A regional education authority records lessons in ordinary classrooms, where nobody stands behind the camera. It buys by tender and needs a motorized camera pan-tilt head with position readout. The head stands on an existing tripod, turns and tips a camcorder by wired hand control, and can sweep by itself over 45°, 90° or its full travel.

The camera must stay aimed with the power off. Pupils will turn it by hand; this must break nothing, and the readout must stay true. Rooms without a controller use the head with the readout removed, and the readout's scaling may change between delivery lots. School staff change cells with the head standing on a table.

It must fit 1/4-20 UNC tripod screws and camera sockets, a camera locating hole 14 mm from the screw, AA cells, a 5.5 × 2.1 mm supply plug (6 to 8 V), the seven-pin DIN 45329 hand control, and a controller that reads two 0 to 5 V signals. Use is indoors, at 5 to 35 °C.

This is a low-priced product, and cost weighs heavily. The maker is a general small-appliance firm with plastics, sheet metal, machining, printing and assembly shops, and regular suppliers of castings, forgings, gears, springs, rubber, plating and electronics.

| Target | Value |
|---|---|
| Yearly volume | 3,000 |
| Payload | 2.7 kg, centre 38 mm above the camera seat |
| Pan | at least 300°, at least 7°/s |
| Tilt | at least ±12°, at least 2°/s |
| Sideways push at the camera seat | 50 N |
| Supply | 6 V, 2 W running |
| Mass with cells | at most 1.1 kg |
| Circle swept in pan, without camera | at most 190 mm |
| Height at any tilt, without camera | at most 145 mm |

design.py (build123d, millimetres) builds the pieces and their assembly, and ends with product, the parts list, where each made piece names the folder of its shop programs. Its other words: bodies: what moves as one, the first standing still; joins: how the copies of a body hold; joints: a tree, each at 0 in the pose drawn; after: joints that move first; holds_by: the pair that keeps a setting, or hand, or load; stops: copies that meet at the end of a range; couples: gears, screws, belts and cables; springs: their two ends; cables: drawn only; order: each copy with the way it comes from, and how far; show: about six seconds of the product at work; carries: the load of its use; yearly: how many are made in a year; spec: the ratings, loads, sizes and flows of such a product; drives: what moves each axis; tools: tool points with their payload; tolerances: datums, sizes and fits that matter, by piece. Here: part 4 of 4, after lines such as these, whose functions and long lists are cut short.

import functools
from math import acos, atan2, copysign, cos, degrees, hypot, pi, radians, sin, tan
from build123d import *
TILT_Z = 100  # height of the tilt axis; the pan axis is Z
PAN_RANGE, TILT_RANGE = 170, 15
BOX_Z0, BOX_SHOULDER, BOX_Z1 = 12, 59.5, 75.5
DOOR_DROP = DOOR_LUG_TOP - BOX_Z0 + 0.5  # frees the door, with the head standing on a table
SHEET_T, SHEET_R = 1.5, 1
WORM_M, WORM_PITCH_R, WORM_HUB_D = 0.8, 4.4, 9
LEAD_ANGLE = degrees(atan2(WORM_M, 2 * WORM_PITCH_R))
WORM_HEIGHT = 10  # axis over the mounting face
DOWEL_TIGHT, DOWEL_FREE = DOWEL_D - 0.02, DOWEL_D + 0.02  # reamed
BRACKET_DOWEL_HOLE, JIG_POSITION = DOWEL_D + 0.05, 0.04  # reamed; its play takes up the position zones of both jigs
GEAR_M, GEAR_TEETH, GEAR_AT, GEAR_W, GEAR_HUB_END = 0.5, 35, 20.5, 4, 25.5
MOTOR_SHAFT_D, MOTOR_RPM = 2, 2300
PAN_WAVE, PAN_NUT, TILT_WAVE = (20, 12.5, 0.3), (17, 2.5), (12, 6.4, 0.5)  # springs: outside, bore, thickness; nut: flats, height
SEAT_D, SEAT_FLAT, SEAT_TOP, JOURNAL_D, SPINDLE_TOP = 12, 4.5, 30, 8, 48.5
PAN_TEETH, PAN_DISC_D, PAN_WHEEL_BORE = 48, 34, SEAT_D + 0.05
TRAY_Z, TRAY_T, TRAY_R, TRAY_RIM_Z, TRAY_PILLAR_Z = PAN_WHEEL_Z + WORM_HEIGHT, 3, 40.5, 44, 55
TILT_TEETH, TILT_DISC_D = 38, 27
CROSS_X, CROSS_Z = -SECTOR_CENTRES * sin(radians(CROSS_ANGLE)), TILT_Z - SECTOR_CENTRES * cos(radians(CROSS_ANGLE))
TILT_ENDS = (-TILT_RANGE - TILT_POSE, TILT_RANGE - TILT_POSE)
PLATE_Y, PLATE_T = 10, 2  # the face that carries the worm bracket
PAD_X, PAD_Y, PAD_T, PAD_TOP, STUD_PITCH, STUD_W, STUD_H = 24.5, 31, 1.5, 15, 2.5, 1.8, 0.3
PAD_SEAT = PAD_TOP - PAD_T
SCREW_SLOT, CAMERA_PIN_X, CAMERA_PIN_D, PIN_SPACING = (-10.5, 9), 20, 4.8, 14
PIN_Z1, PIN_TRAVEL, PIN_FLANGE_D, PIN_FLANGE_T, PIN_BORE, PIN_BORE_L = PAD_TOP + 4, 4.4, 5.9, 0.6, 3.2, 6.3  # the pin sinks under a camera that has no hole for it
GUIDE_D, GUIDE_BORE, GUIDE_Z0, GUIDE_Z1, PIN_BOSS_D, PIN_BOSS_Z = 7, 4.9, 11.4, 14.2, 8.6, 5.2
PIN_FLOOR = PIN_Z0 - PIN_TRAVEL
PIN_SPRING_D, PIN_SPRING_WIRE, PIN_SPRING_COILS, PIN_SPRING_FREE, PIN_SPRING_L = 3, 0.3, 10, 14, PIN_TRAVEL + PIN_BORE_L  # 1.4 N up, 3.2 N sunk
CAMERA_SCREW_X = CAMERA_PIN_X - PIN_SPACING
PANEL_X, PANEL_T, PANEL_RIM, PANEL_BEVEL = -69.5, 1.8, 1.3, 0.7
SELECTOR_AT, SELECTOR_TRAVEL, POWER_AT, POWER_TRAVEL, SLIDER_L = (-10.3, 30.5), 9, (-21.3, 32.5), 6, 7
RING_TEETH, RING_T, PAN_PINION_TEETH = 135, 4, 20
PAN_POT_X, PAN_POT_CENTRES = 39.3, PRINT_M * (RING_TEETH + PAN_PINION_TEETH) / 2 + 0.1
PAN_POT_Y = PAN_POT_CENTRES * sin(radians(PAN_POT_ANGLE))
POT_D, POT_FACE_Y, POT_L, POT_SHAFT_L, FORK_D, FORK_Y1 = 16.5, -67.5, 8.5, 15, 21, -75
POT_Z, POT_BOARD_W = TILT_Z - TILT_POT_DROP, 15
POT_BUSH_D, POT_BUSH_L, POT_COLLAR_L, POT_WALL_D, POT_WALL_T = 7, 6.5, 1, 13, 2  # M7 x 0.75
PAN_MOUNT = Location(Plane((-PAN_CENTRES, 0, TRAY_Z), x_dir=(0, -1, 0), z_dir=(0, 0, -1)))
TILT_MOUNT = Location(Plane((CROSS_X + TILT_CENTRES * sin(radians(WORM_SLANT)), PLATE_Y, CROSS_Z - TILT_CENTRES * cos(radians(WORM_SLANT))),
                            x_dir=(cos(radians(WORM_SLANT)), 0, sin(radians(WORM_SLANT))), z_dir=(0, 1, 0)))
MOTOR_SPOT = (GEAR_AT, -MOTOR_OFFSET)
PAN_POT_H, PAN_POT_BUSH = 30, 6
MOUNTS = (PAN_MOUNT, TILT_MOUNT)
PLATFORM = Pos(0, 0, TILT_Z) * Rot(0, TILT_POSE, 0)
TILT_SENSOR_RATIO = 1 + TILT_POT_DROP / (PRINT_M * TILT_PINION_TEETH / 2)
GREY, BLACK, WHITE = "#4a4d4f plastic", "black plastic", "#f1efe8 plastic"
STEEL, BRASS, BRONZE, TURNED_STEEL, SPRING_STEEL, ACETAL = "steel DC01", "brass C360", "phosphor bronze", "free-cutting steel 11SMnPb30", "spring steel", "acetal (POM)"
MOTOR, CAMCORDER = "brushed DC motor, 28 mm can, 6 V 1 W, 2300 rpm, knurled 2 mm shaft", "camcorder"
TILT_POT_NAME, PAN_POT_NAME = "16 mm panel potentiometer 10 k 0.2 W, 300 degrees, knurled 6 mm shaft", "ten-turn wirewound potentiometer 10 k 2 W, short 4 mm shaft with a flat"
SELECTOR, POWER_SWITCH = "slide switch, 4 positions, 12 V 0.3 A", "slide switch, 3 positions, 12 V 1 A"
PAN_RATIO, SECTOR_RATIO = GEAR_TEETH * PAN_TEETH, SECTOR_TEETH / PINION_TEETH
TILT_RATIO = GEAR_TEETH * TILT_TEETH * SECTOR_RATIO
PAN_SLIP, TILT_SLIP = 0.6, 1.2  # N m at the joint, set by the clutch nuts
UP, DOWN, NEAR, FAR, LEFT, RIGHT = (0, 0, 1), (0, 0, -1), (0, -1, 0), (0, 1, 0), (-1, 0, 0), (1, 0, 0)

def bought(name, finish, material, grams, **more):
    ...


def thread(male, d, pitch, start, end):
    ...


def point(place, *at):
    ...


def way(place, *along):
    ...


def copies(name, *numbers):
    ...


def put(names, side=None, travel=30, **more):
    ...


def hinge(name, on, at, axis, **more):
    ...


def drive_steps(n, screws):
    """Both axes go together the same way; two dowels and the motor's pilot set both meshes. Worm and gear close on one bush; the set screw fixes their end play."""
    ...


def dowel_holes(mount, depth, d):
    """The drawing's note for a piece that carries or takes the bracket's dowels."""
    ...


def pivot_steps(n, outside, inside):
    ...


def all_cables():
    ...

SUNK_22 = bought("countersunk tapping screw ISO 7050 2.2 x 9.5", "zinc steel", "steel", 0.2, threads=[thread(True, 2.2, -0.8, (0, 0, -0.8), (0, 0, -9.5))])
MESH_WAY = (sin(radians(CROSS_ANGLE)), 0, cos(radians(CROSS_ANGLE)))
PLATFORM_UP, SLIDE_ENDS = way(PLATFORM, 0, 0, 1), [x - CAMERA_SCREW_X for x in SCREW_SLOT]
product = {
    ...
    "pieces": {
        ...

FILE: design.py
        "Selector slider": bought(SELECTOR, BLACK, "PA6", 0.3),
        "Power switch": bought(POWER_SWITCH, "zinc steel", "steel", 2),
        "Power slider": bought(POWER_SWITCH, BLACK, "PA6", 0.3),
        "Supply plug": bought("JST XH 2-way plug and header, 3 A", "white plastic", "PA6", 0.5),
        "Two-way plug": bought("JST PH 2-way plug and header, 2 A", "white plastic", "PA6", 0.3),
        "Five-way plug": bought("JST PH 5-way plug and header, 2 A", "white plastic", "PA6", 0.6),
        "Cell plug": bought("keyed in-line 2-way plug and receptacle, 2 mm pitch, 2 A", "white plastic", "PA6", 0.4),
        "Sensor socket": bought("keyed 4-way wire-to-wire receptacle with mounting wings, 2.5 pitch, 3 A", "white plastic", "PA6", 0.6),
        "Tilt sensor": bought(TILT_POT_NAME, "#b9a45e brass", "steel", 3),
        "Tilt sensor base": bought(TILT_POT_NAME, "#8a4524 plastic", "bakelite", 2, threads=[thread(True, POT_BUSH_D, 0.75, (0, 0, POT_COLLAR_L), (0, 0, POT_BUSH_L))]),
        "Tilt sensor nut": bought("panel nut M7 x 0.75", "zinc steel", "steel", 0.7, threads=[thread(False, POT_BUSH_D, 0.75, (0, 0, 0), (0, 0, 2))]),
        "Tilt sensor tag": bought(TILT_POT_NAME, "tin", "brass", 0.06),
        "Tilt sensor shaft": bought(TILT_POT_NAME, "aluminium", "aluminium", 1.2),
        "Pan sensor": bought(PAN_POT_NAME, BLACK, "bakelite", 24, threads=[thread(True, 8, 0.75, (0, 0, 0), (0, 0, PAN_POT_BUSH))]),
        "Pan sensor shaft": bought(PAN_POT_NAME, "steel", "steel", 1.6),
        "Pan sensor nut": bought("panel nut M8 x 0.75", "zinc steel", "steel", 0.8, threads=[thread(False, 8, 0.75, (0, 0, 0), (0, 0, 2))]),
        "Pan clutch nut": bought("panel nut M12 x 1", "zinc steel", "steel", 2.6, threads=[thread(False, SEAT_D, 1, (0, 0, 0), (0, 0, PAN_NUT[1]))]),
        "Pan clutch spring": bought("three-wave spring washer 12.5 x 20 x 0.3, 1.3 free, 90 N at 0.8", "blackened steel", SPRING_STEEL, 0.45),
        "Tilt clutch spring": {"bought": "DIN137 M6"},
        "Tilt clutch nut": {"bought": "ISO4032 M6"},
        "Shim": bought("shim washer DIN 988 8 x 14 x 0.5", "steel", "steel", 0.4),
        "Spindle clip": {"bought": "DIN6799 6"},
        "Cross shaft clip": {"bought": "DIN6799 4"},
        "Camera screw clip": {"bought": "DIN6799 4"},
        "Stop pin": bought("grooved pin ISO 8740 5 x 24", "steel", "steel", 3.6),
        "Set screw": {"bought": "ISO4026 M2.5x3"},
        "Gear nut": {"bought": "ISO4032 M3"},
        "Bracket dowel": {"bought": "ISO2338 2.5x6"},
        "Sector dowel": {"bought": "ISO2338 2.5x6"},
        "Sector nut": {"bought": "ISO10511 M3"},
        "Pivot washer": bought("shim washer DIN 988 6 x 12 x 1", "steel", "steel", 0.65),
        "Pivot spring": bought("curved spring washer 6.4 x 11 x 0.4, 1.3 free, 55 N at 1.0", "blackened steel", SPRING_STEEL, 0.2),
        "Hub screw": {"bought": "ISO10642 M2x6"},
        "Foot screw": {"bought": "ISO10642 M2x4"},
        "Sector screw": {"bought": "ISO10642 M3x10"},
        "Motor screw": {"bought": "ISO7045 M2x5"},
        "Tilt bracket screw": {"bought": "ISO7045 M2x4"},
        "Frame screw": {"bought": "TAPPING 2.9x9.5"},
        "Tray screw": {"bought": "TAPPING 2.9x9.5"},
        "Plate screw": {"bought": "TAPPING 2.9x9.5"},
        "Pan bracket screw": {"bought": "TAPPING 2.2x6.5"},
        "Board screw": {"bought": "TAPPING 2.2x6.5"},
        "Sweep board screw": {"bought": "TAPPING 2.2x6.5"},
        "Contact screw": {"bought": "TAPPING 2.2x4.5"},
        "Block screw": SUNK_22,
        "Lid screw": SUNK_22,
        "Strip screw": SUNK_22,
        "Saddle screw": SUNK_22,
        "Camcorder": bought(CAMCORDER, "#141518 plastic", "ABS", 235, prop=True),
    },
    "bodies": {
        "foot": ["Foot-1"],
        "pan": ["Housing-1", *copies("Upright cover", 1, 2), "Pan window-1", "Label-1", "Pan tray-1", "Pan bush-1", "Stop pin-1", *copies("Tray screw", 1, 2, 3), "Sweep board-1",
                *copies("Sweep board screw", 1, 2), *copies("Worm bracket", 1, 2), *copies("Bracket dowel", 1, 2, 3, 4), *copies("Worm bush", 1, 2, 3, 4), *copies("Pan bracket screw", 1, 2), *copies("Tilt bracket screw", 1, 2),
                *copies("Motor", 1, 2), *copies("Motor screw", 1, 2, 3, 4), "Tilt plate-1", *copies("Plate screw", 1, 2, 3), "Motor frame-1", *copies("Frame screw", 1, 2),
                "Panel-1", "Panel lid-1", *copies("Lid screw", *range(1, 10)), "Main board-1",
                *copies("Board screw", 1, 2, 3, 4), "Remote socket-1", "Lamp-1", "Sweep selector-1", "Power switch-1", "Supply plug-1", *copies("Two-way plug", 1, 2), "Five-way plug-1", "Battery tray-1",
                *copies("Bridge contact", 1, 2, 3), "Plus contact-1", "Minus contact-1", *copies("Contact screw", *range(1, 9)), *copies("Cell", 1, 2, 3, 4), "Battery door-1", "Supply jack-1", "Cell plug-1",
                "Pan sensor strip-1", *copies("Strip screw", 1, 2), "Pan sensor-1", "Pan sensor nut-1", "Sensor socket-1", "Sensor clip-1", "Tilt sensor-1", "Tilt sensor base-1",
                *copies("Tilt sensor tag", 1, 2, 3), "Tilt sensor nut-1"],
        "tilt": ["Platform-1", "Tilt sector-1", "Sector dowel-1", *copies("Sector screw", 1, 2), *copies("Sector nut", 1, 2), *copies("Pivot nut", 1, 2), *copies("Pivot pin", 1, 2), *copies("Pivot spring", 1, 2),
                 *copies("Pivot washer", 1, 2), "Pad-1", "Pin guide-1", "Pin spring-1", "Saddle-1", *copies("Saddle screw", 1, 2, 3, 4), "Half ring-1"],
        "camera pin": ["Camera pin-1"],
        "camera": ["Camera screw clip-1", "Camcorder-1"],
        "camera screw": ["Camera screw-1", "Camera knob-1"],
        **{f"{axis} worm": [f"{name}-{n}" for name in ("Worm", "Worm shaft", "Set screw", "Worm gear", "Gear nut")] for n, axis in ((1, "pan"), (2, "tilt"))},
        **{f"{axis} motor": [f"Motor rotor-{n}", f"Motor worm-{n}"] for n, axis in ((1, "pan"), (2, "tilt"))},
        "cross shaft": ["Cross shaft-1", *copies("Tilt clutch disc", 1, 2), *copies("Tilt lining", 1, 2), "Tilt wheel-1", "Tilt pinion-1", "Tilt clutch spring-1", "Tilt clutch nut-1", "Cross shaft clip-1"],
        "pan sensor": ["Pan sensor shaft-1", "Pan sensor pinion-1"],
        "tilt sensor": ["Tilt sensor shaft-1", "Tilt sensor pinion-1"],
        "selector": ["Selector slider-1"],
        "power": ["Power slider-1"],
    },
    "joins": [
        *[[f"Upright cover-{n}", "Housing-1", "snap"] for n in (1, 2)], ["Pan window-1", "Housing-1", "glue"], ["Label-1", "Housing-1", "glue"],
        ["Supply jack-1", "Housing-1", "snap"], ["Battery door-1", "Battery tray-1", "snap"], ["Magnet-1", "Sweep block-1", "glue"],
        ["Pan bush-1", "Pan tray-1", "press"], ["Stop pin-1", "Pan tray-1", "press"],
        *[[f"Worm bush-{k}", f"Worm bracket-{(k + 1) // 2}", "press"] for k in (1, 2, 3, 4)], *[[f"Motor worm-{n}", f"Motor rotor-{n}", "press"] for n in (1, 2)],
        *[[f"Bracket dowel-{k}", base, "press"] for k, base in enumerate(("Pan tray-1", "Pan tray-1", "Tilt plate-1", "Tilt plate-1"), 1)],
        *[[name, "Platform-1", "press"] for name in (*copies("Pivot nut", 1, 2), "Sector dowel-1", "Pin guide-1")], ["Pad-1", "Platform-1", "glue"], ["Camera knob-1", "Camera screw-1", "overmould"],
        *[[name, "Main board-1", "solder"] for name in ("Remote socket-1", "Lamp-1", "Sweep selector-1", "Power switch-1", "Supply plug-1", *copies("Two-way plug", 1, 2), "Five-way plug-1")],
        ["Pan ring-1", "Foot-1", "snap"], ["Pan sensor pinion-1", "Pan sensor shaft-1", "glue"], ["Tilt sensor pinion-1", "Tilt sensor shaft-1", "press"], ["Sensor socket-1", "Pan sensor strip-1", "glue"],
        ["Half ring-1", "Saddle-1", "glue"], ["Sensor clip-1", "Upright cover-2", "snap"],
        ["Pan clutch nut-1", "Spindle-1", "glue"], ["Tilt clutch nut-1", "Cross shaft-1", "glue"],
        *[[f"{a}-{n}", f"{b}-{n}", "glue"] for n in (1, 2) for a, b in (("Gear nut", "Worm shaft"), ("Set screw", "Worm"), ("Pivot pin", "Pivot nut"))],
    ],
    "joints": [
        hinge("pan", "foot", (0, 0, TRAY_Z), UP, range=[-PAN_RANGE, PAN_RANGE]),
        hinge("tilt", "pan", (0, 0, TILT_Z), FAR, range=list(TILT_ENDS)),
        hinge("cross shaft", "pan", (CROSS_X, PLATE_Y, CROSS_Z), FAR),
        *[hinge(f"{axis} worm", "pan", point(m, 0, 0, WORM_HEIGHT), way(m, 1, 0, 0)) for axis, m in zip(("pan", "tilt"), MOUNTS)],
        *[hinge(f"{axis} motor", "pan", point(m, *MOTOR_SPOT, 0), way(m, 0, 0, 1)) for axis, m in zip(("pan", "tilt"), MOUNTS)],
        {"name": "camera pin", "type": "slide", "on": "tilt", "moves": "camera pin", "at": point(PLATFORM, CAMERA_PIN_X, 0, GUIDE_Z1), "axis": PLATFORM_UP, "range": [-PIN_TRAVEL, 0]},
        # with the pin sunk, the camera slides along the slot to balance it, and its screw clamps it there
        {"name": "camera", "type": "slide", "on": "tilt", "moves": "camera", "at": point(PLATFORM, CAMERA_SCREW_X, 0, PAD_SEAT), "axis": way(PLATFORM, 1, 0, 0), "range": SLIDE_ENDS,
         "after": {"camera pin": -PIN_TRAVEL}, "holds_by": ["Camera knob-1", "Platform-1"]},
        hinge("camera screw", "camera", point(PLATFORM, CAMERA_SCREW_X, 0, PAD_SEAT), PLATFORM_UP),
        hinge("pan sensor", "pan", (PAN_POT_X, PAN_POT_Y, BOX_Z0), UP),
        hinge("tilt sensor", "pan", (0, POT_FACE_Y, POT_Z), FAR),
        {"name": "selector", "type": "slide", "on": "pan", "moves": "selector", "at": [PANEL_X, *SELECTOR_AT], "axis": UP, "range": [-SELECTOR_TRAVEL, 0], "holds_by": ["Sweep selector-1", "Selector slider-1"]},
        {"name": "power", "type": "slide", "on": "pan", "moves": "power", "at": [PANEL_X, *POWER_AT], "axis": UP, "range": [-POWER_TRAVEL, 0], "holds_by": ["Power switch-1", "Power slider-1"]},
    ],
    "stops": [*[{"joint": "pan", "at": s * PAN_RANGE, "between": ["Stop pin-1", "Sweep block-1"]} for s in (-1, 1)],
              *[{"joint": "tilt", "at": end, "between": ["Tilt sector-1", "Housing-1"]} for end in TILT_ENDS],
              {"joint": "camera pin", "at": 0, "between": ["Camera pin-1", "Pin guide-1"]}, {"joint": "camera pin", "at": -PIN_TRAVEL, "between": ["Camera pin-1", "Platform-1"]},
              *[{"joint": "camera", "at": end, "between": ["Camera screw-1", "Platform-1"]} for end in SLIDE_ENDS],
              *[{"joint": "selector", "at": at, "between": ["Selector slider-1", "Sweep selector-1"]} for at in (-SELECTOR_TRAVEL, 0)],
              *[{"joint": "power", "at": at, "between": ["Power slider-1", "Power switch-1"]} for at in (-POWER_TRAVEL, 0)]],
    "springs": [{"copy": "Pin spring-1", "from": ["tilt", point(PLATFORM, CAMERA_PIN_X, 0, PIN_FLOOR)], "to": ["camera pin", point(PLATFORM, CAMERA_PIN_X, 0, PIN_FLOOR + PIN_SPRING_L)]}],
    "couples": [
        {"follows": "pan worm", "drive": "pan", "ratio": PAN_TEETH, "between": ["Worm-1", "Pan wheel-1"]},
        {"follows": "pan motor", "drive": "pan worm", "ratio": GEAR_TEETH, "between": ["Motor worm-1", "Worm gear-1"]},
        {"follows": "cross shaft", "drive": "tilt", "ratio": -SECTOR_RATIO, "between": ["Tilt pinion-1", "Tilt sector-1"]},
        {"follows": "tilt worm", "drive": "cross shaft", "ratio": TILT_TEETH, "between": ["Worm-2", "Tilt wheel-1"]},
        {"follows": "tilt motor", "drive": "tilt worm", "ratio": GEAR_TEETH, "between": ["Motor worm-2", "Worm gear-2"]},
        {"follows": "pan sensor", "drive": "pan", "ratio": RING_TEETH / PAN_PINION_TEETH, "between": ["Pan sensor pinion-1", "Pan ring-1"]},
        {"follows": "tilt sensor", "drive": "tilt", "ratio": TILT_SENSOR_RATIO, "between": ["Tilt sensor pinion-1", "Half ring-1"]},
    ],
    # Worms, teeth, bushes and thrust faces get a PTFE grease, NLGI 2 (friction 0.1); the clutch linings stay dry.
    # The tilt pivots get a damping grease, and their spring washers drag with 0.12 N m, which steadies the load as it passes over centre.
    # The motors give 1.1 mN m at their best point and 7 stalled; two greased worm stages pass 18% of it. The peaks are where the clutches slip.
    "drives": [{"joint": "pan", "by": ["Motor-1", "Motor rotor-1"], "rated": 0.33, "peak": PAN_SLIP, "speed": round(6 * MOTOR_RPM / PAN_RATIO, 1), "brake": False},
               {"joint": "tilt", "by": ["Motor-2", "Motor rotor-2"], "rated": 1.0, "peak": TILT_SLIP, "speed": round(6 * MOTOR_RPM / TILT_RATIO, 1), "brake": False}],
    "tools": [{"on": "Platform-1", "at": point(PLATFORM, 0, 0, PAD_TOP + 38), "payload_kg": 2.7}],
    # Rails: 6 V from four AA cells, or 6 to 8 V from the jack, whose switch contact takes the cells' plug off; 0.7 A with both motors stalled; red and black to the supply plug, a JST XH; motors and contacts are on JST PH.
    #   It passes a resettable fuse, the power switch and a polarity diode. The power switch cuts both drives; the head has no other stop, no brake and no fan.
    #   3.3 V, 20 mA, from the main board's regulator: controller and lamp.
    #   5 V, 1 mA, from the outside controller at the sensor socket: both potentiometers.
    # Pan motor: MOSFET bridge Q1 to Q4, 4 A; 0.3 A stalled, yellow and brown. Tilt motor: bridge Q5 to Q8, orange and red.
    # Sweep contacts: four controller inputs and ground, five wires; the 340 degree sweep is timed on from the outer contacts, and the clutch takes any overrun.
    # Tilt sensor: red, green and black in the white jacket. Pan sensor: three short leads. Both end at the back of the sensor socket: tilt, 5 V, ground, pan.
    "cables": all_cables(),
    "order": [
        put("Housing-1"), put("Pan window-1", FAR), put("Label-1", NEAR),
        # the jack comes with its four leads and their plugs on
        put("Cell plug-1", DOWN, 50), put("Supply jack-1", NEAR),
        {"group": "tilt drive", "steps": [
            put("Tilt plate-1"), *drive_steps(2, "Tilt bracket screw"), put("Motor frame-1", NEAR), put(copies("Frame screw", 1, 2), FAR, 40),
            {"group": "tilt clutch", "steps": [put("Cross shaft-1"), *[put(name, FAR) for name in ("Tilt clutch disc-1", "Tilt lining-1", "Tilt wheel-1", "Tilt lining-2", "Tilt clutch disc-2",
                                                                                               "Tilt pinion-1", "Tilt clutch spring-1", "Tilt clutch nut-1")]]},
            put("@tilt clutch", FAR, 60), put("Cross shaft clip-1", LEFT)]},
        put("@tilt drive", DOWN, 80), put(copies("Plate screw", 1, 2, 3), DOWN, 80),
        {"group": "platform", "steps": [put("Platform-1"), put("Pivot nut-1", FAR), put("Pivot nut-2", NEAR), put("Sector dowel-1", FAR), *[put(name, PLATFORM_UP) for name in ("Pin spring-1", "Camera pin-1", "Pin guide-1")],
                                        put("Tilt sector-1", path=[[0, -5, 0], [0, 0, -40]]), put(copies("Sector screw", 1, 2), FAR), put(copies("Sector nut", 1, 2), NEAR, 12)]},
        put("@platform", path=[[9 * v for v in MESH_WAY], [0, 0, 50]]),
        *pivot_steps(1, FAR, NEAR), *pivot_steps(2, NEAR, FAR),
        # the knob is moulded round its screw, not slid on
        {"group": "knob", "steps": [put("Camera screw-1"), put("Camera knob-1", PLATFORM_UP)]},
        put("@knob", path=[way(PLATFORM, 0, 0, -15), way(PLATFORM, -60, 0, 0)]),
        put("Camera screw clip-1", path=[way(PLATFORM, -9, 0, 0), way(PLATFORM, 0, 0, 20)]), put("Pad-1", PLATFORM_UP),
        {"group": "pan drive", "steps": [
            put("Pan tray-1"), put("Pan bush-1", DOWN), put("Stop pin-1", DOWN), *drive_steps(1, "Pan bracket screw"), put("Sweep board-1", DOWN), put(copies("Sweep board screw", 1, 2), DOWN),
            {"group": "pan clutch", "steps": [put("Spindle-1"), *[put(name, UP, 40) for name in ("Pan clutch disc-1", "Pan lining-1", "Pan wheel-1", "Pan lining-2", "Pan clutch disc-2",
                                                                                              "Pan clutch spring-1", "Pan clutch nut-1", "Shim-1")]]},
            put("@pan clutch", DOWN, 55, lead=round(pi * WORM_M * PAN_TEETH / tan(radians(LEAD_ANGLE))), at=[0, 0, 0]), put("Shim-2", UP), put("Spindle clip-1", RIGHT, 50),
            {"group": "disc", "steps": [put("Sweep block-1"), put("Magnet-1", UP), put("Foot disc-1", DOWN), put(copies("Block screw", 1, 2), DOWN)]},
            put("@disc", DOWN), put(copies("Hub screw", 1, 2, 3), DOWN)]},
        put("@pan drive", DOWN, 60), put(copies("Tray screw", 1, 2, 3), DOWN, 60), put("Foot-1", DOWN), put(copies("Foot screw", 1, 2, 3), DOWN),
        {"group": "controls", "steps": [
            {"group": "board", "steps": [put("Main board-1"), put(["Remote socket-1", "Lamp-1"], LEFT), put(["Sweep selector-1", "Selector slider-1"], LEFT), put(["Power switch-1", "Power slider-1"], LEFT),
                                         put(["Supply plug-1", *copies("Two-way plug", 1, 2), "Five-way plug-1"], RIGHT)]},
            put("Panel-1"), put("@board", RIGHT), put(copies("Board screw", 1, 2, 3, 4), RIGHT), put("Panel lid-1", DOWN), put(copies("Lid screw", 1, 2), DOWN)]},
        put("@controls", DOWN, 60), put(copies("Lid screw", 3, 4, 5, 6), DOWN),
        {"group": "battery tray", "steps": [put("Battery tray-1"), put([*copies("Bridge contact", 1, 2, 3), "Plus contact-1", "Minus contact-1"], RIGHT), put(copies("Contact screw", *range(1, 9)), RIGHT)]},
        put("@battery tray", DOWN, 70), put(copies("Lid screw", 7, 8, 9), DOWN),
        {"group": "pan sensor", "steps": [put("Pan sensor strip-1"), put(["Pan sensor-1", "Pan sensor shaft-1"], UP), put("Pan sensor nut-1", DOWN), put("Pan sensor pinion-1", DOWN), put("Sensor socket-1", DOWN)]},
        put("@pan sensor", DOWN, 50), put(copies("Strip screw", 1, 2), DOWN), *[put(name, RIGHT) for name in copies("Cell", 1, 2, 3, 4)],
        put("Battery door-1", path=[[0, 0, -DOOR_DROP], [30, 0, 0]]), put("Pan ring-1", DOWN),
        put("Saddle-1", NEAR, 40), put(copies("Saddle screw", 1, 2), way(PLATFORM, -1, 0, 0)), put(copies("Saddle screw", 3, 4), way(PLATFORM, 1, 0, 0)), put("Half ring-1", NEAR),
        {"group": "tilt sensor", "steps": [put("Sensor clip-1"), put(["Tilt sensor-1", "Tilt sensor base-1", *copies("Tilt sensor tag", 1, 2, 3), "Tilt sensor shaft-1"], NEAR),
                                           put("Tilt sensor nut-1", FAR), put("Tilt sensor pinion-1", FAR)]},
        put("@tilt sensor", NEAR, 40),
        put("Camcorder-1", PLATFORM_UP),
    ],
    "show": [{"move": {"tilt": TILT_ENDS[0], "pan": 45}, "seconds": 1.2}, {"move": {"pan": 160, "tilt": TILT_ENDS[1]}, "seconds": 1.5},
             {"move": {"pan": -90, "tilt": -15}, "seconds": 2.3}, {"move": {"pan": 0, "tilt": 0}, "seconds": 1.2}],
    "spec": {"grams": 970, "volts": 6, "watts": 2, "mates": [["Spindle-1", "1/4-20"], ["Camera screw-1", "1/4-20"]],
             "loads": [{"joint": "pan", "newton_metres": PAN_SLIP}, {"joint": "tilt", "newton_metres": TILT_SLIP}, {"on": "Platform-1", "newtons": 50, "way": list(FAR)}]},
    "tolerances": {"Worm bracket": dowel_holes(Location(), SHEET_T / 2, BRACKET_DOWEL_HOLE),
                   "Tilt plate": dowel_holes(TILT_MOUNT, -PLATE_T / 2, DOWEL_TIGHT),
                   "Pan tray": dowel_holes(PAN_MOUNT, -TRAY_T / 2, DOWEL_TIGHT)},
    "carries": [{"on": ["Pad-1"], "newtons": 27}],
}
